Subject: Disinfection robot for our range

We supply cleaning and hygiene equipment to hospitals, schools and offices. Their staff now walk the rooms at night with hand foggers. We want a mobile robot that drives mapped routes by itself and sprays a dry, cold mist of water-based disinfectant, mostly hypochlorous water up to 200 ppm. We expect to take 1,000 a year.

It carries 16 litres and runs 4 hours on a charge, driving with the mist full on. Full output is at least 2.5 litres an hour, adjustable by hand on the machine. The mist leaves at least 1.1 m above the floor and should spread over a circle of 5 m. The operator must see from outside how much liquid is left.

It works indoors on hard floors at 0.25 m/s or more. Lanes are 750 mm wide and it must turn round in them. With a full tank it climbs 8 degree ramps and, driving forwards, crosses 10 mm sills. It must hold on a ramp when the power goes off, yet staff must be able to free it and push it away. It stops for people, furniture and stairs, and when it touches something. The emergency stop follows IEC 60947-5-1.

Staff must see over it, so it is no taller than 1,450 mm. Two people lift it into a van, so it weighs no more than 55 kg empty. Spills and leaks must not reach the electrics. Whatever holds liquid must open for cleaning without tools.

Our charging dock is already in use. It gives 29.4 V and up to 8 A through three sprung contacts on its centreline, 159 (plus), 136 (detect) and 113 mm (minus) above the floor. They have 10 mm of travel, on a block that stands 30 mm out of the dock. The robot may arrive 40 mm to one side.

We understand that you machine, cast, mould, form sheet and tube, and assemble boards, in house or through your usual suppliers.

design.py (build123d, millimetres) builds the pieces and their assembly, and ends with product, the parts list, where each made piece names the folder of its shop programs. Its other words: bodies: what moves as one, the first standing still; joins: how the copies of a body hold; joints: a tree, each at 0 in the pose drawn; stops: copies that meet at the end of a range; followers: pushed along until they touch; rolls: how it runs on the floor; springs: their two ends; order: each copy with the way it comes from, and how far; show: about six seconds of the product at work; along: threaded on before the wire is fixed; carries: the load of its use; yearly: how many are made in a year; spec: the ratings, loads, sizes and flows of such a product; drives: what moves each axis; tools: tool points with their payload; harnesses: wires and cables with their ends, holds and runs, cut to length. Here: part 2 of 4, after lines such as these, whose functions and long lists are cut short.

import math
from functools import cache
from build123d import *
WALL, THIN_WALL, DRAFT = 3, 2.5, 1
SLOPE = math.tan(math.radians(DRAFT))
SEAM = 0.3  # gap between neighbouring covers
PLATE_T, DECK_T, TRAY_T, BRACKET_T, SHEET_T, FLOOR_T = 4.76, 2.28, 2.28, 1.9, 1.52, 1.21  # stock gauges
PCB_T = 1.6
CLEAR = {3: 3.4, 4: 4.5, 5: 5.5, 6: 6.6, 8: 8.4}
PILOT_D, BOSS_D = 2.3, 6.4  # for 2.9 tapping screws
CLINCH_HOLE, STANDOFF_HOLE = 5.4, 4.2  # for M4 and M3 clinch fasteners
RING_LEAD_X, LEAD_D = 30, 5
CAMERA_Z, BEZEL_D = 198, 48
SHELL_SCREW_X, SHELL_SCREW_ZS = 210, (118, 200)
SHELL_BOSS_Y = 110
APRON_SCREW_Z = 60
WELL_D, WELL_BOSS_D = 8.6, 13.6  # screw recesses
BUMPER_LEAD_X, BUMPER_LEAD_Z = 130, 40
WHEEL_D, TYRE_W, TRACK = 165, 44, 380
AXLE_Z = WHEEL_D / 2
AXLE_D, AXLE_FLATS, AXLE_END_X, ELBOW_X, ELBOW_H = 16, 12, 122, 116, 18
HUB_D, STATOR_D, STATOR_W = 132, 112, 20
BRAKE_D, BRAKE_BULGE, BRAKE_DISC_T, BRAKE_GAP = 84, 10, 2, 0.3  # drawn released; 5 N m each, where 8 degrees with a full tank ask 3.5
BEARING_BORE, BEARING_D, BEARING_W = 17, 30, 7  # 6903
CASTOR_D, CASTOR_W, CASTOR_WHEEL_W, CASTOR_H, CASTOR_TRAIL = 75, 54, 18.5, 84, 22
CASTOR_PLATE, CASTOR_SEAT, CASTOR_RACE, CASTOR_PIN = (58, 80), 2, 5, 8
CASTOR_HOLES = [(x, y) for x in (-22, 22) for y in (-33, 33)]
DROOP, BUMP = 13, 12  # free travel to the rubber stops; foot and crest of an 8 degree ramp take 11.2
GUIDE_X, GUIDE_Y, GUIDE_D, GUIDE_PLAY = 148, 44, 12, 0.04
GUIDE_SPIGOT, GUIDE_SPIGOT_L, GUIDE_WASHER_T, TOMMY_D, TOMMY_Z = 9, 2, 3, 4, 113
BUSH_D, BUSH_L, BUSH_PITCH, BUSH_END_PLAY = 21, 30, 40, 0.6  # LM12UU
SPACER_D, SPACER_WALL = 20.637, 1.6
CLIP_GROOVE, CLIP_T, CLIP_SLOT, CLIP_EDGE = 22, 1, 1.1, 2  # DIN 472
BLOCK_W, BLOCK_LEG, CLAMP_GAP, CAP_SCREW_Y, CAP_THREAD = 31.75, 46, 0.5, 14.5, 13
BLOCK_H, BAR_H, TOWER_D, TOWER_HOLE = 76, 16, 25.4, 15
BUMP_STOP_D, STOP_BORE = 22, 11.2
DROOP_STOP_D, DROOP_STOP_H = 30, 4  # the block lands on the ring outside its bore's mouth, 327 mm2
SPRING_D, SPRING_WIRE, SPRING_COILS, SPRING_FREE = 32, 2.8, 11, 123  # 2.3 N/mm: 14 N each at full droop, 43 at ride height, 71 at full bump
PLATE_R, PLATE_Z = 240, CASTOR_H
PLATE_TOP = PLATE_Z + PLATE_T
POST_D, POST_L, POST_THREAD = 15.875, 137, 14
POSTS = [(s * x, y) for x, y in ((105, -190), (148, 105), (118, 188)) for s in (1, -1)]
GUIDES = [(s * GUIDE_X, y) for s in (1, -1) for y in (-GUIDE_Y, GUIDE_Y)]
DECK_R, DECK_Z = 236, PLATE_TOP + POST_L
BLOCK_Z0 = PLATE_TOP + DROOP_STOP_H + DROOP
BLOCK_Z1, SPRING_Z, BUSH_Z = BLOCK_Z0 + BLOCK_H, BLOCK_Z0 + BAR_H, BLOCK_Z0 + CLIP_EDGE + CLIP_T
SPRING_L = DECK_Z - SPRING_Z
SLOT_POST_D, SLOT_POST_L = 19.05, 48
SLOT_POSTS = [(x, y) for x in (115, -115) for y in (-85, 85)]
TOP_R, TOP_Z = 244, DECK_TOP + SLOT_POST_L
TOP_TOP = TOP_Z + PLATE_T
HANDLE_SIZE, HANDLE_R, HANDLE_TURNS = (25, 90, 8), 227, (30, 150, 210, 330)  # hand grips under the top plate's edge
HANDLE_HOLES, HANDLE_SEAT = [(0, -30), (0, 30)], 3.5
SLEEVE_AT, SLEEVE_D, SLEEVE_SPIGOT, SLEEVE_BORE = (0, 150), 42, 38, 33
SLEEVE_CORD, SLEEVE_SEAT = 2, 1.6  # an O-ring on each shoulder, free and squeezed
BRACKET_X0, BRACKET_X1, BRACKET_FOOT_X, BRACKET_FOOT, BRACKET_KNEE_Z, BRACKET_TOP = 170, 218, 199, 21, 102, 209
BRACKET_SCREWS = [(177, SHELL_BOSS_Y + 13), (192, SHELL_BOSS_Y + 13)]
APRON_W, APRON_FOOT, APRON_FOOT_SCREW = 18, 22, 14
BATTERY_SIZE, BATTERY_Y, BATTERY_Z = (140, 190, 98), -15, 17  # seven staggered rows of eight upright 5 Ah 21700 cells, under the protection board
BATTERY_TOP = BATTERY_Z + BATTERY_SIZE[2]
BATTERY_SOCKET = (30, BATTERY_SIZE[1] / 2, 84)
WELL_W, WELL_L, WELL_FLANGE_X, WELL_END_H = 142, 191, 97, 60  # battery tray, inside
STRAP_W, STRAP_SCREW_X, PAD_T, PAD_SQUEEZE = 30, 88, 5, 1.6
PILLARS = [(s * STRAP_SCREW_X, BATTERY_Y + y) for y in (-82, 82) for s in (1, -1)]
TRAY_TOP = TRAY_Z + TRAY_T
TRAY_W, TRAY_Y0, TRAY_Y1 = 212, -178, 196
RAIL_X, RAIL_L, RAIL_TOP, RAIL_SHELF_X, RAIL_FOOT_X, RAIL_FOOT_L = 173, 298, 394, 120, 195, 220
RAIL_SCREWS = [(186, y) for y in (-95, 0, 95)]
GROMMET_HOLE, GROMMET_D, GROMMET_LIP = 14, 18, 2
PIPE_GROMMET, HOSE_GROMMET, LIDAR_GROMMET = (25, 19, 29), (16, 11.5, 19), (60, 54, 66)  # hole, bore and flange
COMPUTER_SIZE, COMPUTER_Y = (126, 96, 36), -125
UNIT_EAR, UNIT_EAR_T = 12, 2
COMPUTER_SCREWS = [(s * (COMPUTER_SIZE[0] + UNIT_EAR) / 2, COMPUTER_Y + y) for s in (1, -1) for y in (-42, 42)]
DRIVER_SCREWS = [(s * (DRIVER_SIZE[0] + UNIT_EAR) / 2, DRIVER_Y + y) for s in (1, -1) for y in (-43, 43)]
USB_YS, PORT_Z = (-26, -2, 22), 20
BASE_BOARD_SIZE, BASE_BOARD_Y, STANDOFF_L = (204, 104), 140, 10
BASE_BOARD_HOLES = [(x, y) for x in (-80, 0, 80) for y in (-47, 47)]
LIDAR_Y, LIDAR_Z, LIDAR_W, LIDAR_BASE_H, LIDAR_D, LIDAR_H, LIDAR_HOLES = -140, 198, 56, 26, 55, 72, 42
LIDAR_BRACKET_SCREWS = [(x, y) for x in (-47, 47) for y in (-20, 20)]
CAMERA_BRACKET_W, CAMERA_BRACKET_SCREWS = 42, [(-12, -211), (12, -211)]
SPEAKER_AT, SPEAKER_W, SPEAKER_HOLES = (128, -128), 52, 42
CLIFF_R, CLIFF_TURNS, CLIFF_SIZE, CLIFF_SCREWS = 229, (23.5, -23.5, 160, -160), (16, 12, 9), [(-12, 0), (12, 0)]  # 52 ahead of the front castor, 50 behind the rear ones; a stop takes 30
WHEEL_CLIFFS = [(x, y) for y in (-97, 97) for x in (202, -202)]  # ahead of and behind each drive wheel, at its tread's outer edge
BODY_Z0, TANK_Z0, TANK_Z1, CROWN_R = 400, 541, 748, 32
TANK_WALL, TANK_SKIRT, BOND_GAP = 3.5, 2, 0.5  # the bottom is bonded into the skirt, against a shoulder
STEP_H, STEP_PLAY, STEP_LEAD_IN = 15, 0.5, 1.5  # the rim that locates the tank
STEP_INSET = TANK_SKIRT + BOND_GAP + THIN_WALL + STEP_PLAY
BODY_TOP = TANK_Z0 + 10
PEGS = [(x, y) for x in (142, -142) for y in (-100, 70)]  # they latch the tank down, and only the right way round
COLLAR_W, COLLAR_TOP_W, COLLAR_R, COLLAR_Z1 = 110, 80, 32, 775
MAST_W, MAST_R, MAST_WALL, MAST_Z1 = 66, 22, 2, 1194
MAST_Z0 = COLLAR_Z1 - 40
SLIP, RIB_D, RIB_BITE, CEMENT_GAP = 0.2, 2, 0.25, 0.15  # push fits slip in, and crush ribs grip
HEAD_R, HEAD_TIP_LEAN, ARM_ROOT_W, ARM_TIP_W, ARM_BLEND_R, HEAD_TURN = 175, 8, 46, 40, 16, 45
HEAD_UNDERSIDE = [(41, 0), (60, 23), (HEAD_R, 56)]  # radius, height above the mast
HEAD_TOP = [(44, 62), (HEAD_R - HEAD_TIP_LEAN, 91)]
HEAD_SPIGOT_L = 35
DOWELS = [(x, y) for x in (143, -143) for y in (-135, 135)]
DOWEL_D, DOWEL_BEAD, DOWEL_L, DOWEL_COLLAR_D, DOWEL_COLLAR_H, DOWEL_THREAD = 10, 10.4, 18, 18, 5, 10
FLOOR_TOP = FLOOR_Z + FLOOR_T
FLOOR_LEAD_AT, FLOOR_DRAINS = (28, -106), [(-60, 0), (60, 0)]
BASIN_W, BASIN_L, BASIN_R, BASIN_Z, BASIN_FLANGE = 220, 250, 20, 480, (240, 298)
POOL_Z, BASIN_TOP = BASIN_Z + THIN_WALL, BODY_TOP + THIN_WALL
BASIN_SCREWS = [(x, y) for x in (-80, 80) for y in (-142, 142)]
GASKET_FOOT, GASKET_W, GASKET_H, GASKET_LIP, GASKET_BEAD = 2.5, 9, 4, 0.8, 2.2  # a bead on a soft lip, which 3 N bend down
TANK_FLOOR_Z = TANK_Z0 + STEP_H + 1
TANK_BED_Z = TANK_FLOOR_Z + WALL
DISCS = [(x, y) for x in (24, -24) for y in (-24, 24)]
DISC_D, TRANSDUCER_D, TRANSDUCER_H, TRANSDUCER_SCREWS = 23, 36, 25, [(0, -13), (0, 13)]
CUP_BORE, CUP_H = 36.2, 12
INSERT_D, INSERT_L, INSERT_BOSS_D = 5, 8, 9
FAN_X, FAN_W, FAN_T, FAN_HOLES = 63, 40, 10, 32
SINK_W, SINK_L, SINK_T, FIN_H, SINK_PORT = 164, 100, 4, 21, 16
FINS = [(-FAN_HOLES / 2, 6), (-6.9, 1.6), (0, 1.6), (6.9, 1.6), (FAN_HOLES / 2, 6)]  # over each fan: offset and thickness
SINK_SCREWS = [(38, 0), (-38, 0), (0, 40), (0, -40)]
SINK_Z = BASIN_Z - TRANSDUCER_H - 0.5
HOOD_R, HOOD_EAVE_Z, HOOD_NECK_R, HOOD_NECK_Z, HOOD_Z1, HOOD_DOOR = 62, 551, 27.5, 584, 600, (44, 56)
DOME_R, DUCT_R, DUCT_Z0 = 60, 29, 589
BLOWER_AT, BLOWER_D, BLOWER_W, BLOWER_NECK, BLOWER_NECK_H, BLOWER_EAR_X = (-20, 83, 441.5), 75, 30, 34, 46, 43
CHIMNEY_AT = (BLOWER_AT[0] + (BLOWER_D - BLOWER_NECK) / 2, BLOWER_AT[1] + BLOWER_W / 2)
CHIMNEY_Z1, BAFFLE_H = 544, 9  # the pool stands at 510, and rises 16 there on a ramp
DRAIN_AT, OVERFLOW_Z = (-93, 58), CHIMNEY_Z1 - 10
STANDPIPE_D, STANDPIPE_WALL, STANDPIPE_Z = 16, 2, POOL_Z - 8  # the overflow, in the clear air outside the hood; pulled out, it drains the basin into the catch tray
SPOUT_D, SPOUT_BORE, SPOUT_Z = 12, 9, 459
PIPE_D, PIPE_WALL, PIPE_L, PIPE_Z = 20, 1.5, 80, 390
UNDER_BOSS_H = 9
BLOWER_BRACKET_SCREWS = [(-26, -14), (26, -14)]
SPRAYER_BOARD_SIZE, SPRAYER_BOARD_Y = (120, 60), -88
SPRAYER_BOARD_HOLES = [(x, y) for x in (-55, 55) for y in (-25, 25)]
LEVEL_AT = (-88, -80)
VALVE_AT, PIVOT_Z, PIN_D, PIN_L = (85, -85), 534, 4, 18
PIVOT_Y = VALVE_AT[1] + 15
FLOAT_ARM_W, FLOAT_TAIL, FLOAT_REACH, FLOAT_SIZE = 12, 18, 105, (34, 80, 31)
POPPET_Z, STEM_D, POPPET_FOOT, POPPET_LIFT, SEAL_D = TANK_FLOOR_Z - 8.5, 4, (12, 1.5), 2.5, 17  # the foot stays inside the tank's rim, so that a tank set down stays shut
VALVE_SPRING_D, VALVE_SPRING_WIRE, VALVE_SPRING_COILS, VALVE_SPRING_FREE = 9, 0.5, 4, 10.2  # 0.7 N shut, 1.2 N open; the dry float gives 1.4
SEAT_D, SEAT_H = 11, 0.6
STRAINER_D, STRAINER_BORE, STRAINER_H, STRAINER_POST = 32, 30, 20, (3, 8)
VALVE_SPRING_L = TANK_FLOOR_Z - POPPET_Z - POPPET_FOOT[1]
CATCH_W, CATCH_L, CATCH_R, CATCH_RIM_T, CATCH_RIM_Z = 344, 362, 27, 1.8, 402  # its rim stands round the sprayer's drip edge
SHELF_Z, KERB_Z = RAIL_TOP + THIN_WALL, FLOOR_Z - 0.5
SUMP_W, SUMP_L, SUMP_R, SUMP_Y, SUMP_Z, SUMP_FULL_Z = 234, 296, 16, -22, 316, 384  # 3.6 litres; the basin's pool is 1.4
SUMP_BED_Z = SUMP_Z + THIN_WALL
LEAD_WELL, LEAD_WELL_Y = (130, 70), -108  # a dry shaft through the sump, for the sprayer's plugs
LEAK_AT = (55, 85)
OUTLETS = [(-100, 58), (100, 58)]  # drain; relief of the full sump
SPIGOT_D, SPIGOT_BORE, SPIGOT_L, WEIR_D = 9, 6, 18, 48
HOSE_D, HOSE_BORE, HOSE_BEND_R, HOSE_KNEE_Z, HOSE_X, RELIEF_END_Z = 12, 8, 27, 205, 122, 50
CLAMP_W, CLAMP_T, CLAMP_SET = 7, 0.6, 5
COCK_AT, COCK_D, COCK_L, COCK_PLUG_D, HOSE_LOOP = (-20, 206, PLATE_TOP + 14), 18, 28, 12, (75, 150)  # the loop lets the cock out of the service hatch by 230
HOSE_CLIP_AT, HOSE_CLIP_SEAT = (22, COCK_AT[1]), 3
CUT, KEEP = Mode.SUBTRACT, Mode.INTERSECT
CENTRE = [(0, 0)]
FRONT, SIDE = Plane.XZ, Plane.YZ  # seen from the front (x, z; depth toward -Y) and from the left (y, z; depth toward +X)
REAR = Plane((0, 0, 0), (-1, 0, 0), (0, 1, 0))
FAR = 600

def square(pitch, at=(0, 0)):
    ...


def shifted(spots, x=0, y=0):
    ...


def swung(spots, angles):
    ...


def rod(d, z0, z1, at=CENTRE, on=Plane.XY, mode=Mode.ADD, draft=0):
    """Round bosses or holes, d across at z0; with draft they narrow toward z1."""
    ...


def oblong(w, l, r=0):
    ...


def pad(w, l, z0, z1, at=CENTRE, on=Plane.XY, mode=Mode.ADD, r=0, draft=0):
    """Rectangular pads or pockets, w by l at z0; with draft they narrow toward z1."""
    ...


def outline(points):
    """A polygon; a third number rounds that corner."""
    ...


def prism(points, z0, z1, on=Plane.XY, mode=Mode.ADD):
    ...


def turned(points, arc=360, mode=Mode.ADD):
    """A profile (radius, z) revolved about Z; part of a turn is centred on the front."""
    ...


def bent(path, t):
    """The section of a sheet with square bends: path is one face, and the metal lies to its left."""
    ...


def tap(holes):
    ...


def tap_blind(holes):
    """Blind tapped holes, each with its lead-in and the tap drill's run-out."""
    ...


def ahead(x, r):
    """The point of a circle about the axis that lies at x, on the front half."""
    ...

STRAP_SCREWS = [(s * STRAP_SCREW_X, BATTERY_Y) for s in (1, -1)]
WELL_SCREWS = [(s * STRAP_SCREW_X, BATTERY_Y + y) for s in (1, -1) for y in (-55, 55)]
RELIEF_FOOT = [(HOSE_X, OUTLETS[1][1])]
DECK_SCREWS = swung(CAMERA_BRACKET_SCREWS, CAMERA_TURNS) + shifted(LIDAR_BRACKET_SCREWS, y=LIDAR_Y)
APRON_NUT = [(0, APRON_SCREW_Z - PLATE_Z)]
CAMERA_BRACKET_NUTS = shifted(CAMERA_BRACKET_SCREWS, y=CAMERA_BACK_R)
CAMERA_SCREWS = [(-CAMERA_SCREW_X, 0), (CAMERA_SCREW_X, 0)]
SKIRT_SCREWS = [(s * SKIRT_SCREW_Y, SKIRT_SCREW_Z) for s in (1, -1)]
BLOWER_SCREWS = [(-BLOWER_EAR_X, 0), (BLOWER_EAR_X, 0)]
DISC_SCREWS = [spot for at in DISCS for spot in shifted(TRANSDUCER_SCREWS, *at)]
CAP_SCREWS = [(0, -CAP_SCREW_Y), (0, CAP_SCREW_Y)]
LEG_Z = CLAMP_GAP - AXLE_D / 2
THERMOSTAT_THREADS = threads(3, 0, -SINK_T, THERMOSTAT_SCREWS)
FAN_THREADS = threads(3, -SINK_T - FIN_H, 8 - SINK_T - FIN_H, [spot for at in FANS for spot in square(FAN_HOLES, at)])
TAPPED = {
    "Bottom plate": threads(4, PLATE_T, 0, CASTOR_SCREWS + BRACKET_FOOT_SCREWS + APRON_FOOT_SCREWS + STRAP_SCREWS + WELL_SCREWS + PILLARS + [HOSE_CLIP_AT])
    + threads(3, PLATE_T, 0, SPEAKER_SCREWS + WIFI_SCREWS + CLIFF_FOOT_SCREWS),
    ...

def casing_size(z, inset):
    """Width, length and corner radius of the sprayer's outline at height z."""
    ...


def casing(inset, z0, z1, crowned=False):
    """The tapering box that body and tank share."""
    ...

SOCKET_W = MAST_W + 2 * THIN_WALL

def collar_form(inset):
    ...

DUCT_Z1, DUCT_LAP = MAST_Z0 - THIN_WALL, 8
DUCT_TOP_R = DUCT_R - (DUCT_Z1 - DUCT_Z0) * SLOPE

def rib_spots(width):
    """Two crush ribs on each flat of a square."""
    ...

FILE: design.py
def make_collar():
    with BuildPart() as collar:
        add(collar_form(0))
        add(collar_form(THIN_WALL), mode=CUT)
        pad(SOCKET_W, SOCKET_W, DUCT_Z1, COLLAR_Z1 - 1, r=MAST_R + THIN_WALL, draft=-0.6)
        pad(MAST_W + SLIP, MAST_W + SLIP, MAST_Z0, COLLAR_Z1, mode=CUT, r=MAST_R, draft=-0.6)
        rod(RIB_D, MAST_Z0, COLLAR_Z1 - 2, rib_spots(MAST_W + RIB_D - 2 * RIB_BITE), draft=0.55)
        rod(2 * DUCT_TOP_R + 9.2, DUCT_Z1 - DUCT_LAP, DUCT_Z1, draft=-DRAFT)  # socket for the duct
        rod(2 * (DUCT_TOP_R + THIN_WALL) + CEMENT_GAP, DUCT_Z1, DUCT_Z1 - DUCT_LAP, mode=CUT, draft=-DRAFT)
        rod(2 * DUCT_TOP_R, DUCT_Z1, MAST_Z0, mode=CUT)
    return collar.part


def make_mast():
    with BuildPart() as mast:
        with BuildSketch():
            RectangleRounded(MAST_W, MAST_W, MAST_R)
            RectangleRounded(MAST_W - 2 * MAST_WALL, MAST_W - 2 * MAST_WALL, MAST_R - MAST_WALL, mode=CUT)
        extrude(amount=MAST_Z1 - MAST_Z0)
    return mast.part


def head_cross(inset):
    """The four arms as seen from above, widening upward by the draft."""
    reach, sections = HEAD_R + 20, []
    for z in (-1, HEAD_TOP[1][1] + 10):
        grow = z * SLOPE - inset
        root, tip = ARM_ROOT_W / 2 + grow, ARM_TIP_W / 2 + grow
        corners = swung([(reach, -tip), (reach, tip), (root, root)], range(0, 360, 90))
        sections.append(Pos(0, 0, z) * outline([(*p, ARM_BLEND_R - grow) if k % 3 == 2 else p for k, p in enumerate(corners)]))
    with BuildPart() as cross:
        loft(sections, ruled=True)
    return cross.part


def head_roof(drop, reach=HEAD_TOP[1][0]):
    """The line of the head's top, lowered by drop, from the axis outward."""
    (r0, z0), (r1, z1) = HEAD_TOP
    return [(0, z0 - drop), (r0, z0 - drop, 60 + drop), (reach, z0 - drop + (reach - r0) * (z1 - z0) / (r1 - r0))]


def head_floor(lift, reach=HEAD_R):
    """The line of the head's underside, raised by lift, from the axis outward."""
    (r0, z0), (r1, z1), (r2, z2) = HEAD_UNDERSIDE
    return [(0, z0 + lift), (r0 - lift / 2, z0 + lift), (r1 - lift / 2, z1 + lift, 30 + lift), (reach, z1 + lift + (reach - r1) * (z2 - z1) / (r2 - r1))]


SPIGOT_W, SPIGOT_R = MAST_W - 2 * MAST_WALL - SLIP, MAST_R - MAST_WALL
MAST_PLANE = Plane.XY.rotated((0, 0, HEAD_TURN))


def make_head():
    with BuildPart() as room:
        turned([*head_floor(THIN_WALL, HEAD_R + 10), (HEAD_R + 10, FAR), (0, FAR)])
        add(head_cross(THIN_WALL), mode=KEEP)
    with BuildPart() as head:
        turned(head_floor(0) + head_roof(THIN_WALL)[::-1])
        add(head_cross(0), mode=KEEP)
        add(room.part, mode=CUT)
        pad(SPIGOT_W, SPIGOT_W, 0, -HEAD_SPIGOT_L, on=MAST_PLANE, r=SPIGOT_R, draft=0.6)  # inside the mast, so that condensate runs back
        rod(RIB_D, 0, 1 - HEAD_SPIGOT_L, rib_spots(SPIGOT_W + SLIP - RIB_D + 2 * RIB_BITE), MAST_PLANE, draft=0.55)
        pad(SPIGOT_W - 4, SPIGOT_W - 4, WALL, -HEAD_SPIGOT_L, on=MAST_PLANE, mode=CUT, r=SPIGOT_R - 2, draft=0.6)
    return head.part


def make_head_cap():
    with BuildPart() as step:  # locates the cap between the head's walls for cementing
        turned(head_roof(THIN_WALL + 0.8, HEAD_R - 14) + head_roof(1, HEAD_R - 14)[::-1])
        add(head_cross(THIN_WALL + 0.1), mode=KEEP)
    with BuildPart() as cap:
        turned(head_roof(THIN_WALL) + head_roof(0)[::-1])
        add(head_cross(0), mode=KEEP)
        add(step.part)
    return cap.part


# ---- Frame
def make_bottom_plate():
    wheel_x0, wheel_x1 = (TRACK - TYRE_W) / 2 - 3, (TRACK + TYRE_W) / 2 + 3
    with BuildPart() as plate:
        rod(2 * PLATE_R, 0, PLATE_T)
        pad(WELL_W + 2, WELL_L + 2, 0, PLATE_T, [(0, BATTERY_Y)], mode=CUT, r=3)
        pad(24, 64, 0, PLATE_T, shifted([BATTERY_SOCKET[:2]], y=BATTERY_Y), mode=CUT, r=6)  # lets the battery's plug pass
        for s in (1, -1):
            pad(wheel_x1 - wheel_x0, WHEEL_D + 7, 0, PLATE_T, [(s * TRACK / 2, 0)], mode=CUT, r=6)
            pad(4 * BRAKE_BULGE, BRAKE_D + 14, 0, PLATE_T, [(s * (wheel_x1 - BRAKE_BULGE), 0)], mode=CUT, r=6)
            pad(14, 48, 0, PLATE_T, [(s * RING_LEAD_X, s * PLATE_R)], mode=CUT, r=6)  # notches for the leads on the shells
            pad(2 * (GUIDE_X - ELBOW_X + 10), BLOCK_LEG + 8, 0, PLATE_T, [(s * GUIDE_X, 0)], mode=CUT, r=6)
        rod(18, 0, PLATE_T, [ahead(BUMPER_LEAD_X, PLATE_R)], mode=CUT)
        rod(CLEAR[6], 0, PLATE_T, POSTS, mode=CUT)
        rod(GUIDE_SPIGOT, 0, PLATE_T, GUIDES, mode=CUT)  # H7
        rod(10, 0, PLATE_T, shifted(CENTRE + swung([(15.5, 0)], range(0, 360, 60)), *SPEAKER_AT), mode=CUT)  # sound holes
        rod(11, 0, PLATE_T, swung([(0, -CLIFF_R)], CLIFF_TURNS) + WHEEL_CLIFFS, mode=CUT)
        rod(HOSE_GROMMET[0], 0, PLATE_T, RELIEF_FOOT, mode=CUT)
        tap(TAPPED["Bottom plate"])
    return plate.part


def make_deck():
    with BuildPart() as deck:
        rod(2 * DECK_R, 0, DECK_T)
        rod(CLEAR[6], 0, DECK_T, POSTS + SLOT_POSTS, mode=CUT)
        rod(GUIDE_SPIGOT, 0, DECK_T, GUIDES, mode=CUT)  # H7
        rod(HOSE_GROMMET[0], 0, DECK_T, OUTLETS, mode=CUT)
        rod(CLEAR[4], 0, DECK_T, DECK_SCREWS, mode=CUT)
        rod(LIDAR_GROMMET[0], 0, DECK_T, [(0, LIDAR_Y)], mode=CUT)
        rod(SLEEVE_SPIGOT + 0.6, 0, DECK_T, [SLEEVE_AT], mode=CUT)
    return deck.part


def make_top_plate():
    with BuildPart() as plate:
        rod(2 * TOP_R, 0, PLATE_T)
        rod(CLEAR[6], 0, PLATE_T, SLOT_POSTS, mode=CUT)
        rod(SLEEVE_SPIGOT + 0.6, 0, PLATE_T, [SLEEVE_AT], mode=CUT)
        rod(HOSE_GROMMET[0], 0, PLATE_T, OUTLETS, mode=CUT)
        tap(TAPPED["Top plate"])
    return plate.part


def make_hand_grip():
    """Gives lifting fingers a broad, round edge; z = 0 is the top plate's underside."""
    w, l, h = HANDLE_SIZE
    with BuildPart() as grip:
        pad(w, l, -h, 0, r=4)
        fillet(grip.edges().group_by(Axis.Z)[0], 3)
        rod(WELL_D, -h, -HANDLE_SEAT, HANDLE_HOLES, mode=CUT)
        rod(CLEAR[4], -HANDLE_SEAT, 0, HANDLE_HOLES, mode=CUT)
    return grip.part


POST_CHAMFER = 0.5


def post(d, length, name):
    with BuildPart() as column:
        rod(d, 0, length)
        chamfer(column.edges().filter_by(GeomType.CIRCLE), POST_CHAMFER)
        tap_blind(TAPPED[name])
    return column.part


def make_frame_post():
    return post(POST_D, POST_L, "Frame post")


def make_slot_post():
    return post(SLOT_POST_D, SLOT_POST_L, "Slot post")


GUIDE_END = [(GUIDE_SPIGOT / 2 - 0.3, -GUIDE_SPIGOT_L), (GUIDE_SPIGOT / 2 - 0.01, 0.3 - GUIDE_SPIGOT_L), (GUIDE_SPIGOT / 2 - 0.01, 0), (GUIDE_D / 2 - 0.3, 0), (GUIDE_D / 2, 0.3)]


def make_guide():
    """A hardened h6 shaft; its spigots, in reamed holes of bottom plate and deck, keep a pair parallel."""
    with BuildPart() as guide:
        half = [(0, -GUIDE_SPIGOT_L), *GUIDE_END]
        turned(half + [(r, POST_L - z) for r, z in half[::-1]])
        tap_blind(TAPPED["Guide"])
        rod(TOMMY_D, -GUIDE_D, GUIDE_D, [(0, TOMMY_Z)], SIDE, CUT)  # holds it against its screw, above the bushes' travel
    return guide.part


SLEEVE_NOSE = 8  # stands above the top plate, so that spilt liquid stays out


def make_cable_sleeve():
    with BuildPart() as sleeve:
        rod(SLEEVE_SPIGOT, -SLEEVE_NOSE, SLOT_POST_L + SLEEVE_NOSE)
        rod(SLEEVE_BORE, -SLEEVE_NOSE, SLOT_POST_L + SLEEVE_NOSE, mode=CUT)
        chamfer(sleeve.edges().filter_by(GeomType.CIRCLE), POST_CHAMFER)
        z0, z1 = SLEEVE_SEAT, SLOT_POST_L - SLEEVE_SEAT
        turned([(SLEEVE_SPIGOT / 2, z0), (SLEEVE_D / 2, z0), (SLEEVE_D / 2, z1), (SLEEVE_SPIGOT / 2, z1)])
    return sleeve.part


def shell_nuts(side):
    return [(side * SHELL_SCREW_X, z - PLATE_TOP) for z in SHELL_SCREW_ZS]


def shell_bracket(side):
    """Stands on the bottom plate and takes two of a shell's screws; its face is y = 0."""
    top, knee = BRACKET_TOP - PLATE_TOP, BRACKET_KNEE_Z - PLATE_TOP
    blank = [(BRACKET_X0, 0), (BRACKET_FOOT_X, 0), (BRACKET_FOOT_X, knee, 4), (BRACKET_X1, knee + 8, 4), (BRACKET_X1, top, 4), (BRACKET_FOOT_X - 4, top, 4), (BRACKET_X0, knee, 4)]
    with BuildPart() as bracket:
        prism(bent([(-BRACKET_T, top), (-BRACKET_T, 0), (BRACKET_FOOT, 0)], BRACKET_T), -FAR, FAR, SIDE)
        prism([(side * p[0], *p[1:]) for p in blank], -FAR, FAR, FRONT, KEEP)
        rod(CLEAR[4], 0, BRACKET_T, [(side * x, y - SHELL_BOSS_Y) for x, y in BRACKET_SCREWS], mode=CUT)
        rod(CLINCH_HOLE, 0, BRACKET_T, shell_nuts(side), FRONT, CUT)
    return bracket.part


def make_shell_bracket_a():
    return shell_bracket(1)


def make_shell_bracket_b():
    return shell_bracket(-1)


def make_apron_bracket():
    with BuildPart() as bracket:
        prism(bent([(APRON_FOOT, 0), (0, 0), (0, APRON_SCREW_Z - PLATE_Z - 7)], BRACKET_T), -APRON_W / 2, APRON_W / 2, SIDE)
        rod(CLEAR[4], -BRACKET_T, 0, [(0, APRON_FOOT_SCREW)], mode=CUT)
        rod(CLINCH_HOLE, -BRACKET_T, 0, APRON_NUT, FRONT, CUT)
    return bracket.part


def make_camera_bracket():
    z = CAMERA_Z - DECK_Z
    with BuildPart() as bracket:
        prism(bent([(21, 0), (0, 0), (0, z - 14)], BRACKET_T), -CAMERA_BRACKET_W / 2, CAMERA_BRACKET_W / 2, SIDE)
        rod(CLEAR[3], -BRACKET_T, 0, shifted(CAMERA_SCREWS, y=z), FRONT, CUT)
        pad(17, 12, -BRACKET_T, 0, [(0, z)], FRONT, CUT, 3)
        rod(CLINCH_HOLE, -BRACKET_T, 0, CAMERA_BRACKET_NUTS, mode=CUT)
    return bracket.part


def make_lidar_bracket():
    x, wing, z = LIDAR_W / 2 + 7, LIDAR_BRACKET_SCREWS[-1][0] + 8, LIDAR_Z - DECK_Z
    with BuildPart() as bracket:
        prism(bent([(wing, 0), (x, 0), (x, z), (-x, z), (-x, 0), (-wing, 0)], BRACKET_T), -LIDAR_W / 2, LIDAR_W / 2, FRONT)
        rod(CLEAR[3], z - BRACKET_T, z, square(LIDAR_HOLES), mode=CUT)
        rod(CLINCH_HOLE, -BRACKET_T, 0, LIDAR_BRACKET_SCREWS, mode=CUT)
    return bracket.part


def make_battery_tray():
    """Hangs under the bottom plate, so that the battery is changed from below; z = 0 is its seat."""
    x, y, top = WELL_W / 2, WELL_L / 2, PLATE_Z - BATTERY_Z
    with BuildPart() as tray:
        prism(bent([(WELL_FLANGE_X, top), (x, top), (x, 0), (-x, 0), (-x, top), (-WELL_FLANGE_X, top)], SHEET_T), 5 - y, y - 5, FRONT)
        prism(bent([(y, WELL_END_H), (y, 0), (-y, 0), (-y, WELL_END_H)], SHEET_T), 20 - x, x - 20, SIDE)
        rod(CLEAR[4] + 0.5, top - SHEET_T, top, shifted(PILLARS + WELL_SCREWS, y=-BATTERY_Y), mode=CUT)
        rod(8, -SHEET_T, 0, square(90), mode=CUT)  # drains
    return tray.part


def make_battery_strap():
    x, top = BATTERY_SIZE[0] / 2 + 0.5, BATTERY_TOP + PAD_T - PAD_SQUEEZE - PLATE_TOP
    with BuildPart() as strap:
        prism(bent([(-WELL_FLANGE_X, 0), (-x, 0), (-x, top), (x, top), (x, 0), (WELL_FLANGE_X, 0)], SHEET_T), -STRAP_W / 2, STRAP_W / 2, FRONT)
        rod(CLEAR[4] + 0.5, 0, SHEET_T, shifted(STRAP_SCREWS, y=-BATTERY_Y), mode=CUT)
    return strap.part


def make_battery_pad():
    with BuildPart() as foam:
        pad(BATTERY_SIZE[0] - 20, STRAP_W - 4, 0, PAD_T, r=4)
    return foam.part


def make_board_tray():
    with BuildPart() as tray:
        pad(TRAY_W, TRAY_Y1 - TRAY_Y0, 0, TRAY_T, [(0, (TRAY_Y0 + TRAY_Y1) / 2)], r=20)
        rod(CLEAR[4], 0, TRAY_T, PILLARS, mode=CUT)
        rod(CLINCH_HOLE, 0, TRAY_T, COMPUTER_SCREWS + DRIVER_SCREWS, mode=CUT)
        rod(STANDOFF_HOLE, 0, TRAY_T, shifted(BASE_BOARD_HOLES, y=BASE_BOARD_Y), mode=CUT)
    return tray.part


def make_sprayer_rail():
    """A Z section: its foot on the top plate, its shelf under the sprayer."""
    top, foot, end = RAIL_TOP - TOP_TOP, RAIL_FOOT_L / 2, RAIL_L / 2
    with BuildPart() as rail:
        prism(bent([(RAIL_FOOT_X, BRACKET_T), (RAIL_X, BRACKET_T), (RAIL_X, top), (RAIL_SHELF_X, top)], BRACKET_T), -end, end, FRONT)
        edge = [(foot, 0), (foot, 20, 5), (end, top - 35, 5), (end, top)]
        prism(edge + [(-p[0], *p[1:]) for p in edge[::-1]], 0, FAR, SIDE, KEEP)
        rod(CLEAR[4], 0, BRACKET_T, RAIL_SCREWS, mode=CUT)
        rod(GROMMET_HOLE, top - BRACKET_T, top, DOWELS[:2], mode=CUT)
        rod(CLINCH_HOLE, 0, FAR, shifted(SKIRT_SCREWS, y=-TOP_TOP), SIDE, CUT)
    return rail.part

# ---- Suspension
BAR_Z0, BAR_Z1, TOWER_Z = BLOCK_Z0 - AXLE_Z, SPRING_Z - AXLE_Z, BLOCK_Z1 - AXLE_Z
BORE_L = CLIP_EDGE + CLIP_T + BUSH_PITCH + BUSH_L + BUSH_END_PLAY
BUSH_BORES = [(0, -GUIDE_Y), (0, GUIDE_Y)]


def make_wheel_block():
    """Carries the hub motor's axle, whose centre is the origin, on two guides; each tower holds two bushes and centres a spring."""
    with BuildPart() as block:
        with BuildSketch(Plane.XY.offset(BAR_Z0)):
            SlotCenterToCenter(2 * GUIDE_Y, BLOCK_W, rotation=90)
        extrude(amount=BAR_H)
        rod(TOWER_D, BAR_Z1, TOWER_Z, BUSH_BORES)
        chamfer(block.edges().group_by(Axis.Z)[-1], POST_CHAMFER)
        pad(BLOCK_W, BLOCK_LEG, LEG_Z, BAR_Z0)
        pad(BLOCK_W, AXLE_FLATS, LEG_Z, AXLE_D / 2, mode=CUT)
        rod(TOWER_HOLE, BAR_Z0, TOWER_Z, BUSH_BORES, mode=CUT)
        rod(BUSH_D, BAR_Z0, BAR_Z0 + BORE_L, BUSH_BORES, mode=CUT)  # H7
        rod(BUSH_D + 2 * POST_CHAMFER, BAR_Z0, BAR_Z0 + 1, BUSH_BORES, mode=CUT, draft=45)
        rod(CLIP_GROOVE, BAR_Z0 + CLIP_EDGE, BAR_Z0 + CLIP_EDGE + CLIP_SLOT, BUSH_BORES, mode=CUT)
        tap_blind(TAPPED["Wheel block"])
    return block.part


def make_axle_cap():
    with BuildPart() as cap:
        pad(BLOCK_W, BLOCK_LEG, 0, PLATE_T, r=4)
        rod(CLEAR[5], 0, PLATE_T, CAP_SCREWS, mode=CUT)
    return cap.part


def tube(d, bore, length):
    with BuildPart() as piece:
        rod(d, 0, length)
        rod(bore, 0, length, mode=CUT)
    return piece.part


def make_bush_spacer():
    return tube(SPACER_D, SPACER_D - 2 * SPACER_WALL, BUSH_PITCH - BUSH_L)


def make_suspension_spring():
    return tube(SPRING_D, SPRING_D - 2 * SPRING_WIRE, SPRING_L)


BUMP_STOP_L = DECK_Z - BLOCK_Z1 - BUMP


def make_bump_stop():
    return tube(BUMP_STOP_D, STOP_BORE, BUMP_STOP_L)


def make_droop_stop():
    return tube(DROOP_STOP_D, STOP_BORE, DROOP_STOP_H)


# ---- Inside the sprayer
def make_sprayer_floor():
    w, l, r = casing_size(FLOOR_TOP, WALL + 0.5)
    with BuildPart() as floor:
        pad(w, l, 0, FLOOR_T, r=r)
        rod(CLEAR[5], 0, FLOOR_T, DOWELS, mode=CUT)
        rod(PIPE_GROMMET[0], 0, FLOOR_T, [DRAIN_AT, FLOOR_LEAD_AT], mode=CUT)
        rod(6, 0, FLOOR_T, FLOOR_DRAINS, mode=CUT)
    return floor.part


def beaded_pin(length):
    """From the tip up to a grommet's top face; the short bead catches under the grommet."""
    return [(DOWEL_D / 2 - 1.2, -length), (DOWEL_BEAD / 2, -7.5), (DOWEL_BEAD / 2, -6.5), (DOWEL_D / 2, -5.9), (DOWEL_D / 2, 0)]


DOWEL_PROFILE = [*beaded_pin(DOWEL_L), (DOWEL_COLLAR_D / 2, 0), (DOWEL_COLLAR_D / 2, DOWEL_COLLAR_H)]


def make_dowel():
    with BuildPart() as dowel:
        turned([(0, -DOWEL_L), *DOWEL_PROFILE, (0, DOWEL_COLLAR_H)])
        tap_blind(TAPPED["Dowel"])
    return dowel.part


def basin_form(inset, z1):
    with BuildPart() as form:
        grow = 2 * ((z1 - BODY_TOP) * SLOPE - inset)
        pad(BASIN_W + grow, BASIN_L + grow, z1, BASIN_Z + inset, r=BASIN_R - inset, draft=DRAFT)
        fillet(form.edges().group_by(Axis.Z)[0], 4 - inset)
    return form.part


def chimney(grow, z0, z1, mode=Mode.ADD):
    pad(BLOWER_NECK + 0.8 + 2 * grow, BLOWER_W + 0.8 + 2 * grow, z0, z1, [CHIMNEY_AT], mode=mode, r=2.2 + grow, draft=DRAFT)


def chimney_mouth(mode=Mode.ADD):
    """Opens the chimney's top toward the front; its rear wall stays as a baffle against the wave that runs up the basin's wall."""
    pad(2 * BLOWER_NECK, BLOWER_W, CHIMNEY_Z1, CHIMNEY_Z1 + BAFFLE_H, shifted([CHIMNEY_AT], y=-6), mode=mode, draft=-5)


FORK_XS = [VALVE_AT[0] + s * (FLOAT_ARM_W / 2 + 2) for s in (1, -1)]
BLOWER_BOSSES = shifted(BLOWER_BRACKET_SCREWS, *BLOWER_AT[:2])
BOARD_BOSSES = shifted(SPRAYER_BOARD_HOLES, y=SPRAYER_BOARD_Y)


def make_basin():
    rim_z, cup_z = TANK_FLOOR_Z - SEAM, BASIN_Z - CUP_H
    with BuildPart() as basin:
        add(basin_form(0, BODY_TOP))
        pad(*BASIN_FLANGE, BODY_TOP, BASIN_TOP, r=BASIN_R)
        pad(BASIN_W - 2 * SEAM, BASIN_L - 2 * SEAM, BASIN_TOP, rim_z, r=BASIN_R, draft=DRAFT)  # locates the gasket, and props the full tank's floor
        add(basin_form(THIN_WALL, rim_z), mode=CUT)
        rod(CLEAR[3], BODY_TOP, BASIN_TOP, BASIN_SCREWS, mode=CUT)
        chimney(2, BASIN_Z, CHIMNEY_Z1 + BAFFLE_H)
        chimney(0, BASIN_Z, CHIMNEY_Z1 + BAFFLE_H, CUT)
        chimney_mouth(CUT)
        turned([(HOOD_R + SEAM, POOL_Z), (HOOD_R + 2, POOL_Z), (HOOD_R + 1.8, POOL_Z + 3), (HOOD_R + 0.5, POOL_Z + 3)])  # locates the hood
        rod(CUP_BORE + 4.4, cup_z, BASIN_Z, DISCS, draft=-DRAFT)  # the transducers seal in these cups
        pad(1.6, 28, cup_z, BASIN_Z, SINK_SCREWS[:2], draft=-DRAFT)
        pad(28, 1.6, cup_z, BASIN_Z, SINK_SCREWS[2:], draft=-DRAFT)
        rod(CUP_BORE, BASIN_Z, cup_z, DISCS, mode=CUT, draft=-0.6)
        rod(CUP_BORE + 1.8, cup_z, cup_z + 3, DISCS, mode=CUT, draft=20)
        rod(DISC_D, BASIN_Z, POOL_Z, DISCS, mode=CUT)
        rod(CLEAR[8], BASIN_Z, POOL_Z, [LEVEL_AT], mode=CUT)
        rod(INSERT_BOSS_D, SINK_Z, BASIN_Z, SINK_SCREWS, draft=-0.6)
        rod(INSERT_D, SINK_Z, BASIN_Z, SINK_SCREWS, mode=CUT)
        rod(BOSS_D, BASIN_Z - UNDER_BOSS_H, BASIN_Z, BLOWER_BOSSES + BOARD_BOSSES, draft=-DRAFT)
        rod(PILOT_D + 0.1, BASIN_Z - UNDER_BOSS_H, BASIN_Z, BLOWER_BOSSES + BOARD_BOSSES, mode=CUT, draft=0.5)
        rod(STANDPIPE_D + 4, STANDPIPE_Z - THIN_WALL, BASIN_Z, [DRAIN_AT], draft=-DRAFT)  # the standpipe's taper socket, and the spout
        rod(SPOUT_D, SPOUT_Z, STANDPIPE_Z, [DRAIN_AT], draft=-DRAFT)
        rod(STANDPIPE_D - 0.6, STANDPIPE_Z, POOL_Z, [DRAIN_AT], mode=CUT, draft=-2.5)
        rod(SPOUT_BORE, SPOUT_Z, STANDPIPE_Z, [DRAIN_AT], mode=CUT, draft=-DRAFT)
        pad(THIN_WALL, 10, PIVOT_Z + 4, POOL_Z, [(x, PIVOT_Y) for x in FORK_XS], draft=-0.6)  # forks that the float's pin snaps into
        rod(PIN_D, FORK_XS[1] - 2, FORK_XS[0] + 2, [(PIVOT_Y, PIVOT_Z)], SIDE, CUT)
        throat = [(PIN_D / 2 - 0.2, 0), (PIN_D / 2 - 0.2, 1.5), (PIN_D / 2 + 0.6, 4)]
        prism(shifted(throat + [(-u, v) for u, v in throat[::-1]], PIVOT_Y, PIVOT_Z), FORK_XS[1] - 2, FORK_XS[0] + 2, SIDE, CUT)
        pad(2, 2, PIVOT_Z + 1, POOL_Z, [(VALVE_AT[0] + s * (PIN_L / 2 + 1.2), PIVOT_Y) for s in (1, -1)], draft=-0.6)  # the pin's end stops
    return basin.part


def gasket_ring(section):
    with BuildPart() as ring:
        sweep(Pos(BASIN_W / 2, 0) * (FRONT * outline(section)), oblong(BASIN_W, BASIN_L, BASIN_R).wire())
    return ring.part


GASKET_UNDERSIDE = [(GASKET_FOOT, GASKET_FOOT - GASKET_LIP), (GASKET_W, GASKET_H - GASKET_BEAD)]


def make_basin_gasket():
    bead = [(GASKET_W - 0.3, GASKET_H, 0.6), (GASKET_W - GASKET_BEAD + 0.3, GASKET_H, 0.6), (GASKET_W - GASKET_BEAD, GASKET_FOOT + 0.2)]
    return gasket_ring([(0, 0), (GASKET_FOOT, 0), *GASKET_UNDERSIDE, *bead, (GASKET_FOOT, GASKET_FOOT), (0, GASKET_FOOT)])


def make_standpipe():
    return tube(STANDPIPE_D, STANDPIPE_D - 2 * STANDPIPE_WALL, OVERFLOW_Z - STANDPIPE_Z)


def make_drain_pipe():
    return tube(PIPE_D, PIPE_D - 2 * PIPE_WALL, PIPE_L)


def hood_line(inset):
    eave = HOOD_R - (HOOD_EAVE_Z - POOL_Z) * 4 * SLOPE
    return [(HOOD_R - inset, POOL_Z), (eave - inset, HOOD_EAVE_Z - inset / 3, 10 - inset), (HOOD_NECK_R - inset, HOOD_NECK_Z - inset / 3, 6 + inset), (HOOD_NECK_R - inset - 0.3, HOOD_Z1)]


def hood_doors(mode=Mode.ADD):
    """Air enters at the rear, liquid at the front."""
    for plane, (w, h) in ((REAR, HOOD_DOOR), (FRONT, (20, 10))):
        prism([(-w / 2, POOL_Z), (w / 2, POOL_Z), (w / 2 - h / 14, POOL_Z + h, 4), (h / 14 - w / 2, POOL_Z + h, 4)], 10, FAR, plane, mode)


def make_mist_hood():
    with BuildPart() as hood:
        turned(hood_line(0) + hood_line(2)[::-1])
        hood_doors(CUT)
    return hood.part


def make_float():
    """A lever about the origin: a bell of trapped air at one end, the finger that lifts the poppet at the other."""
    w, l, h = FLOAT_SIZE
    with BuildPart() as lever:
        prism([(-FLOAT_ARM_W / 2, -FLOAT_TAIL), (FLOAT_ARM_W / 2, -FLOAT_TAIL), (FLOAT_ARM_W / 2, FLOAT_REACH), (-FLOAT_ARM_W / 2, FLOAT_REACH)], -WALL / 2, WALL / 2)
        rod(4.5, WALL / 2, POPPET_Z - PIVOT_Z, [(0, VALVE_AT[1] - PIVOT_Y)], draft=DRAFT)
        rod(PIN_D + 5, -FLOAT_ARM_W / 2, FLOAT_ARM_W / 2, on=SIDE)
        rod(PIN_D + SEAM, -FLOAT_ARM_W / 2, FLOAT_ARM_W / 2, on=SIDE, mode=CUT)
        pad(w, l, WALL / 2 - h, WALL / 2, [(0, FLOAT_REACH)], r=8, draft=DRAFT)
        prism(shifted([(0, WALL / 2 - h), (1, WALL / 2 - h), (1, 0), (-1, 0)], FLOAT_REACH - l / 2), -FLOAT_ARM_W / 2, FLOAT_ARM_W / 2, SIDE)
        pad(w - 2 * WALL, l - 2 * WALL, WALL / 2 - h, -WALL / 2, [(0, FLOAT_REACH)], mode=CUT, r=8 - WALL, draft=DRAFT)
    return lever.part


SEAL_Z, SEAL_T, SEAL_BORE, NECK_D, NECK_L = TANK_BED_Z + SEAT_H, 2, 2.3, 2.8, 1.6


def make_poppet():
    foot_r, foot_h, seat = POPPET_FOOT[0] / 2, POPPET_FOOT[1], SEAL_Z - POPPET_Z
    with BuildPart() as poppet:
        turned([(0, 0), (STEM_D / 2, 0), (foot_r, 0.1), (foot_r, foot_h - 0.05), (STEM_D / 2, foot_h + 0.05), (STEM_D / 2, seat), (NECK_D / 2, seat),
                (NECK_D / 2, seat + NECK_L), (STEM_D / 2, seat + NECK_L), (STEM_D / 2, seat + NECK_L + 0.8), (1, seat + NECK_L + 3), (0, seat + NECK_L + 3)])
    return poppet.part


def make_valve_seal():
    return tube(SEAL_D, SEAL_BORE, SEAL_T)


def make_valve_spring():
    return tube(VALVE_SPRING_D, VALVE_SPRING_D - 2 * VALVE_SPRING_WIRE, VALVE_SPRING_L)


DUCT_END_Z = DUCT_Z1 - 0.5  # short of the collar's floor, so that the bottom seats on the tank's shoulder
TANK_RIB_H, TANK_RIB_REACH = 26, 160
PEG_Z = BODY_TOP + GROMMET_LIP
PEG_L = PEG_Z - TANK_Z0 - 0.5  # a tank set down stands on its rim


def duct_line(grow):
    return [(DOME_R + grow * 1.4, TANK_FLOOR_Z), (DUCT_R + grow, DUCT_Z0 + grow * 0.4, 8 - grow), (DUCT_TOP_R + grow, DUCT_END_Z)]


def make_tank_bottom():
    rib_z = TANK_BED_Z + TANK_RIB_H
    with BuildPart() as ribs:  # they stop short of the rim, so that the tank drains round them
        for k in range(4):
            pad(2 * TANK_RIB_REACH, 2, TANK_BED_Z, rib_z, on=Plane.XY.rotated((0, 0, 22.5 + 45 * k)), draft=DRAFT)
        turned([(DOME_R, rib_z), (TANK_RIB_REACH + 1, TANK_BED_Z + 3), (TANK_RIB_REACH + 1, rib_z)], mode=CUT)
    with BuildPart() as peg:
        turned([*shifted([(2.3, -PEG_L), *beaded_pin(PEG_L)], y=PEG_Z), (DOWEL_D / 2 + 0.3, TANK_FLOOR_Z), (2.1, TANK_FLOOR_Z)])
    with BuildPart() as bottom:
        add(casing(TANK_SKIRT + BOND_GAP, TANK_Z0, TANK_BED_Z))  # its own rim stands on the body, so that the bond doesn't carry the liquid
        add(casing(STEP_INSET - STEP_PLAY, TANK_Z0 - 1, TANK_FLOOR_Z), mode=CUT)
        add(ribs.part)
        with Locations(*PEGS):
            add(peg.part)
        turned([(0, TANK_FLOOR_Z), *duct_line(THIN_WALL), (0, DUCT_END_Z)])
        turned([(0, TANK_FLOOR_Z), *duct_line(0), (0, DUCT_END_Z)], mode=CUT)
        rod(SEAT_D + 1.6, TANK_BED_Z, SEAL_Z, [VALVE_AT], draft=45)  # the valve's seat, a bead 0.4 wide
        rod(SEAT_D - 1.6, TANK_BED_Z, SEAL_Z, [VALVE_AT], mode=CUT, draft=-45)
        d, h = STRAINER_POST
        rod(d, TANK_BED_Z, TANK_BED_Z + h, shifted(swung([((STRAINER_BORE - d + 0.08) / 2, 0)], (0, 120, 240)), *VALVE_AT), draft=0.55)
        guide_z = POPPET_Z + POPPET_FOOT[1] + POPPET_LIFT
        rod(STEM_D + 3.6, TANK_FLOOR_Z, guide_z, [VALVE_AT], draft=0.6)
        rod(STEM_D + 0.5, guide_z, SEAL_Z, [VALVE_AT], mode=CUT, draft=0.5)
        for size in ((8.2, 2.4), (2.4, 8.2)):  # outlet flutes
            pad(*size, guide_z, SEAL_Z, [VALVE_AT], mode=CUT, draft=0.6)
    return bottom.part


SINK_SECTION = [(SINK_W / 2, 0), (-SINK_W / 2, 0)] + [
    (s * FAN_X + x + u * t / 2, -SINK_T - v * FIN_H) for s in (-1, 1) for x, t in FINS for u, v in ((-1, 0), (-1, 1), (1, 1), (1, 0))][1:-1]


def make_heat_sink():
    with BuildPart() as sink:
        prism(SINK_SECTION, -SINK_L / 2, SINK_L / 2, FRONT)
        rod(SINK_PORT, -SINK_T, 0, DISCS, mode=CUT)
        rod(CLEAR[4], -SINK_T, 0, SINK_SCREWS, mode=CUT)
        rod(CLEAR[3], -SINK_T, 0, DISC_SCREWS, mode=CUT)
        tap(THERMOSTAT_THREADS)
        tap_blind(FAN_THREADS)
    return sink.part


BLOWER_HANG = BASIN_Z - UNDER_BOSS_H - BLOWER_AT[2]


def make_blower_bracket():
    with BuildPart() as bracket:
        prism(bent([(0, -8), (0, BLOWER_HANG), (-22, BLOWER_HANG)], SHEET_T), -BLOWER_EAR_X - 7, BLOWER_EAR_X + 7, SIDE)
        rod(CLEAR[3], BLOWER_HANG - SHEET_T, BLOWER_HANG, BLOWER_BRACKET_SCREWS, mode=CUT)
        rod(STANDOFF_HOLE, 0, SHEET_T, BLOWER_SCREWS, FRONT, CUT)
    return bracket.part


# ---- Catch tray and drain
def sump_form(inset, z1):
    with BuildPart() as form:
        grow = 2 * ((z1 - RAIL_TOP) * SLOPE - inset)
        pad(SUMP_W + grow, SUMP_L + grow, z1, SUMP_Z + inset, [(0, SUMP_Y)], r=SUMP_R - inset, draft=DRAFT)
        fillet(form.edges().group_by(Axis.Z)[0], 4 - inset)
    return form.part


def lead_well(grow, mode=Mode.ADD):
    pad(LEAD_WELL[0] + 2 * grow, LEAD_WELL[1] + 2 * grow, SUMP_Z, KERB_Z, [(0, LEAD_WELL_Y)], mode=mode, r=12 + grow, draft=DRAFT)


def relief_weir():
    """A half ring on the sump's side wall, round the relief outlet."""
    at = [(SUMP_W / 2 - THIN_WALL, OUTLETS[1][1])]
    with BuildPart() as weir:
        rod(WEIR_D + 2.4, SUMP_FULL_Z, SUMP_Z, at, draft=-DRAFT)
        rod(WEIR_D, SUMP_FULL_Z, SUMP_Z, at, mode=CUT, draft=DRAFT)
    return weir.part


def hose_spigot(plane):
    """Stands on the plane, with a low bead behind its lead-in."""
    r = SPIGOT_D / 2
    with BuildPart() as spigot:
        turned([(0, 0), (r, 0), (r - 0.2, SPIGOT_L - 5), (r, SPIGOT_L - 4), (r - 0.6, SPIGOT_L), (0, SPIGOT_L)])
    return plane * spigot.part


def make_catch_tray():
    """Lies on the rails under the whole sprayer, and takes spills, leaks, the basin's overflow and its drained pool."""
    rim = 2 * CATCH_RIM_T
    with BuildPart() as tray:
        pad(CATCH_W, CATCH_L, RAIL_TOP, CATCH_RIM_Z, r=CATCH_R, draft=DRAFT)
        pad(CATCH_W - rim, CATCH_L - rim, SHELF_Z, CATCH_RIM_Z, mode=CUT, r=CATCH_R - CATCH_RIM_T, draft=-DRAFT)
        add(sump_form(0, RAIL_TOP))
        add(sump_form(THIN_WALL, SHELF_Z) - relief_weir(), mode=CUT)
        lead_well(THIN_WALL)
        lead_well(0, CUT)
        rod(GROMMET_D + 5, SHELF_Z, KERB_Z, DOWELS, draft=DRAFT)  # kerbs, which locate it on the dowels' grommets
        rod(GROMMET_D + 0.8, RAIL_TOP, KERB_Z, DOWELS, mode=CUT, draft=-DRAFT)
        add([hose_spigot(Plane((*at, SUMP_Z), z_dir=(0, 0, -1))) for at in OUTLETS])
        rod(SPIGOT_BORE + 0.2, SUMP_BED_Z, SUMP_Z - SPIGOT_L, OUTLETS, mode=CUT, draft=0.6)
        rod(CLEAR[8], SUMP_Z, SUMP_BED_Z, [LEAK_AT], mode=CUT)
    return tray.part


def hose(outlet, *points):
    """Down from one of the sump's outlets, through top plate and deck, and on through the points."""
    with BuildPart() as piece:
        with BuildLine() as path:
            FilletPolyline((*outlet, SUMP_Z), (*outlet, HOSE_KNEE_Z), *points, radius=HOSE_BEND_R)
        with BuildSketch(Plane((*outlet, SUMP_Z))):
            Circle(HOSE_D / 2)
            Circle(HOSE_BORE / 2, mode=CUT)
        sweep(path=path.wire())
    return piece.part


COCK_HOSE_X = COCK_AT[0] + COCK_L / 2


def make_drain_hose():
    (x, y), (_, cock_y, z) = OUTLETS[0], COCK_AT
    return hose(OUTLETS[0], (-HOSE_X, y, z), (x, HOSE_LOOP[1], z), (*HOSE_LOOP, z), (HOSE_LOOP[0], cock_y, z), (COCK_HOSE_X, cock_y, z))


def make_relief_hose():
    return hose(OUTLETS[1], (*RELIEF_FOOT[0], TRAY_TOP), (*RELIEF_FOOT[0], RELIEF_END_Z))


def make_hose_clamp():
    with BuildPart() as clamp:
        rod(HOSE_D + 2 * CLAMP_T - 0.4, 0, CLAMP_W)
        pad(4, 5, 0, CLAMP_W, [(0, HOSE_D / 2 + 1)], r=1)  # the pinched ear
        rod(HOSE_D - 0.4, 0, CLAMP_W, mode=CUT)
    return clamp.part


def make_hose_clip():
    h = COCK_AT[2] - PLATE_TOP
    with BuildPart() as clip:
        pad(12, HOSE_D + 4, 0, h + 3.5, r=1)
        rod(HOSE_D - 0.2, -FAR, FAR, [(0, h)], SIDE, CUT)
        rod(WELL_D, HOSE_CLIP_SEAT, h, mode=CUT)
        rod(CLEAR[4], 0, HOSE_CLIP_SEAT, mode=CUT)
    return clip.part


def make_drain_cock_body():
    with BuildPart() as body:
        rod(COCK_D, -COCK_D / 2, COCK_D / 2)
        rod(HOSE_D, -COCK_L / 2, COCK_L / 2, on=SIDE)
        add([hose_spigot(Plane((s * COCK_L / 2, 0, 0), z_dir=(s, 0, 0))) for s in (1, -1)])
        rod(SPIGOT_BORE, -FAR, FAR, on=SIDE, mode=CUT)
        rod(COCK_PLUG_D, 2 - COCK_D / 2, COCK_D / 2, mode=CUT)
    return body.part


def make_drain_cock_plug():
    """Drawn shut: bore and handle lie across the hose."""
    with BuildPart() as plug:
        rod(COCK_PLUG_D - 0.04, 2 - COCK_D / 2, COCK_D / 2 + 2)
        pad(4, 26, COCK_D / 2 + 1, COCK_D / 2 + 8, r=1.5)
        rod(SPIGOT_BORE, -FAR, FAR, on=FRONT, mode=CUT)
    return plug.part


# ---- Circuit boards
def bare_board(size, holes):
    with BuildPart() as board:
        pad(*size, 0, PCB_T)
        rod(3.2, 0, PCB_T, holes, mode=CUT)
    return board.part


def make_base_board():
    return bare_board(BASE_BOARD_SIZE, BASE_BOARD_HOLES)


def make_sprayer_board():
    return bare_board(SPRAYER_BOARD_SIZE, SPRAYER_BOARD_HOLES)


# ---- Bought: hub motor, about its axis Z, which points outward from the middle of the tyre
BEARING_ZS = (-TYRE_W / 2 + 3, TYRE_W / 2 + BRAKE_BULGE - 3 - BEARING_W)
BRAKE_DISC_Z = TYRE_W / 2 + BRAKE_BULGE - 4 - BRAKE_DISC_T


def make_motor_stator():
    end, elbow = AXLE_END_X - TRACK / 2, ELBOW_X - TRACK / 2
    with BuildPart() as stator:
        rod(AXLE_D, end, 0)
        pad(AXLE_FLATS - 0.1, AXLE_D, end, 0, mode=KEEP)
        rod(BEARING_BORE, GUIDE_X + BLOCK_W / 2 - TRACK / 2, BEARING_ZS[1] + BEARING_W)
        rod(BEARING_BORE + 3, BEARING_ZS[0] + BEARING_W, BEARING_ZS[1])
        rod(STATOR_D, -STATOR_W / 2, STATOR_W / 2)
        rod(6, -STATOR_W / 2, STATOR_W / 2, swung([(STATOR_D / 2 - 2.8, 0)], [k * 360 / 27 for k in range(27)]), mode=CUT)  # 27 slots
        pad(11, 2 * (end - elbow), -ELBOW_H, 6, [(0, elbow)], FRONT, r=2)  # potted elbow of the lead
    return stator.part


def make_motor_hub():
    w, r = TYRE_W / 2, HUB_D / 2
    seat, gap, cap, well = BEARING_D / 2, STATOR_D / 2 + 0.6, w + BRAKE_BULGE, BRAKE_D / 2 + 1
    with BuildPart() as hub:
        turned([(BEARING_BORE / 2 + 0.5, -w), (r - 6, -w), (r, 3 - w), (r, w - 3), (r - 6, w), (well + 3, w), (well + 3, cap, 3), (0, cap), (0, cap - 2), (seat - 2, cap - 2),
                (seat - 2, cap - 3), (seat, cap - 3), (seat, BEARING_ZS[1]), (seat + 5, BEARING_ZS[1]), (seat + 6, cap - 4), (well, cap - 4), (well, w - 4), (gap, w - 4), (gap, 4 - w),
                (seat + 8, 4 - w), (seat + 5, 3 - w + BEARING_W), (seat, 3 - w + BEARING_W), (seat, 3 - w), (seat - 2, 3 - w), (seat - 2, 2 - w), (BEARING_BORE / 2 + 0.5, 2 - w)])
    return hub.part


def make_brake_magnet():
    """Coil, springs and armature, keyed to the axle: without current they press on the disc in the hub's cover."""
    with BuildPart() as magnet:
        rod(BRAKE_D, STATOR_W / 2, BRAKE_DISC_Z - BRAKE_GAP)
        rod(BEARING_BORE + 3, 0, BRAKE_DISC_Z, mode=CUT)
        rod(BEARING_D + 16, BEARING_ZS[1] - 1, BRAKE_DISC_Z, mode=CUT)
    return magnet.part


def make_brake_disc():
    return tube(BRAKE_D, BEARING_D + 20, BRAKE_DISC_T)


def make_tyre():
    w, r = TYRE_W / 2, WHEEL_D / 2
    grooves = [p for z in (-8, 8) for p in ((r, z - 1.5), (r - 2, z - 1), (r - 2, z + 1), (r, z + 1.5))]
    with BuildPart() as tyre:
        turned([(HUB_D / 2, 3 - w), (HUB_D / 2 + 3, -w), (r, -w, 7), *grooves, (r, w, 7), (HUB_D / 2 + 3, w), (HUB_D / 2, w - 3)])
    return tyre.part


def make_bearing_inner_ring():
    return tube((BEARING_BORE + BEARING_D) / 2 - 0.05, BEARING_BORE, BEARING_W)


def make_bearing_outer_ring():
    return tube(BEARING_D, (BEARING_BORE + BEARING_D) / 2 + 0.05, BEARING_W)


# ---- Bought: castor, trailing toward +X
CASTOR_AXLE = (CASTOR_TRAIL, CASTOR_D / 2 - CASTOR_H)
CASTOR_NECK = CASTOR_SEAT + CASTOR_RACE
CASTOR_WEB = CASTOR_W / 2 - CASTOR_WHEEL_W


def make_castor_plate():
    with BuildPart() as mount:
        pad(*CASTOR_PLATE, -CASTOR_SEAT, 0, r=6)
        rod(5, -CASTOR_SEAT, 0, CASTOR_HOLES, mode=CUT)
        rod(30, -CASTOR_NECK, 0)  # ball race
        rod(CASTOR_PIN, -CASTOR_NECK - 27, 0)
    return mount.part


def make_castor_hood():
    with BuildPart() as hood:
        rod(2 * CASTOR_WEB - 1, -CASTOR_NECK - 30, -CASTOR_NECK - 0.2)
        rod(CASTOR_D - 8, -CASTOR_WEB, CASTOR_WEB, [CASTOR_AXLE], FRONT)
        rod(6, 4 - CASTOR_W / 2, CASTOR_W / 2 - 4, [CASTOR_AXLE], FRONT)
        rod(CASTOR_PIN + 0.2, -CASTOR_NECK - 27.2, 0, mode=CUT)
    return hood.part


def make_castor_wheel():
    z0, z1 = CASTOR_WEB + SEAM, CASTOR_W / 2
    with BuildPart() as wheel:
        turned([(3.1, z0), (CASTOR_D / 2, z0, 2.5), (CASTOR_D / 2, z1, 2.5), (CASTOR_D / 2 - 8, z1), (CASTOR_D / 2 - 9, z1 - 1.5), (8, z1 - 1.5), (7, z1), (0, z1), (0, z1 - 3.9), (3.1, z1 - 3.9)])
    return wheel.part


# ---- Bought: electrics of the chassis
def make_battery():
    w, l, h = BATTERY_SIZE
    with BuildPart() as battery:
        pad(w, l, 0, h)
        fillet(battery.edges(), 4)
        pad(16, 8.6, l / 2 - 8, l / 2, [(-BATTERY_SOCKET[0], BATTERY_SOCKET[2])], REAR, CUT)  # XT60 socket
        rod(4.4, l / 2 - 8, l / 2, shifted([(-3.6, 0), (3.6, 0)], -BATTERY_SOCKET[0], BATTERY_SOCKET[2]), REAR)
    return battery.part


def eared_case(size, screws):
    w, l, h = size
    pad(w, l, 0, h, r=3)
    pad(w + 2 * UNIT_EAR, l, 0, UNIT_EAR_T, r=3)
    rod(CLEAR[4], 0, UNIT_EAR_T, screws, mode=CUT)


COMPUTER_PORT_XS = {"supply": -40, "serial": -18, "speaker": 40}
DRIVER_PORT_XS = {"supply": 14, "bus": -14}

def make_computer():
    w, l, h = COMPUTER_SIZE
    with BuildPart() as computer:
        eared_case(COMPUTER_SIZE, shifted(COMPUTER_SCREWS, y=-COMPUTER_Y))
        pad(5, l, h - 6, h, [(x, 0) for x in range(-54, 55, 9)], mode=CUT)  # cooling fins
        for s in (1, -1):
            pad(13, 5.5, s * (w / 2 - 12), s * w / 2, [(y, PORT_Z) for y in USB_YS], SIDE, CUT)  # USB-A
        for port, size in (("supply", (8.2, 8.8)), ("serial", (8.1, 4.8)), ("speaker", (6.1, 4.8))):  # JST VH 2, PH 3 and PH 2
            pad(*size, l / 2 - 7, l / 2, [(-COMPUTER_PORT_XS[port], PORT_Z)], REAR, CUT)
        pad(1.1, 1.1, l / 2 - 7, l / 2, [(x - COMPUTER_PORT_XS["supply"], PORT_Z) for x in (-2, 2)], REAR)
    return computer.part
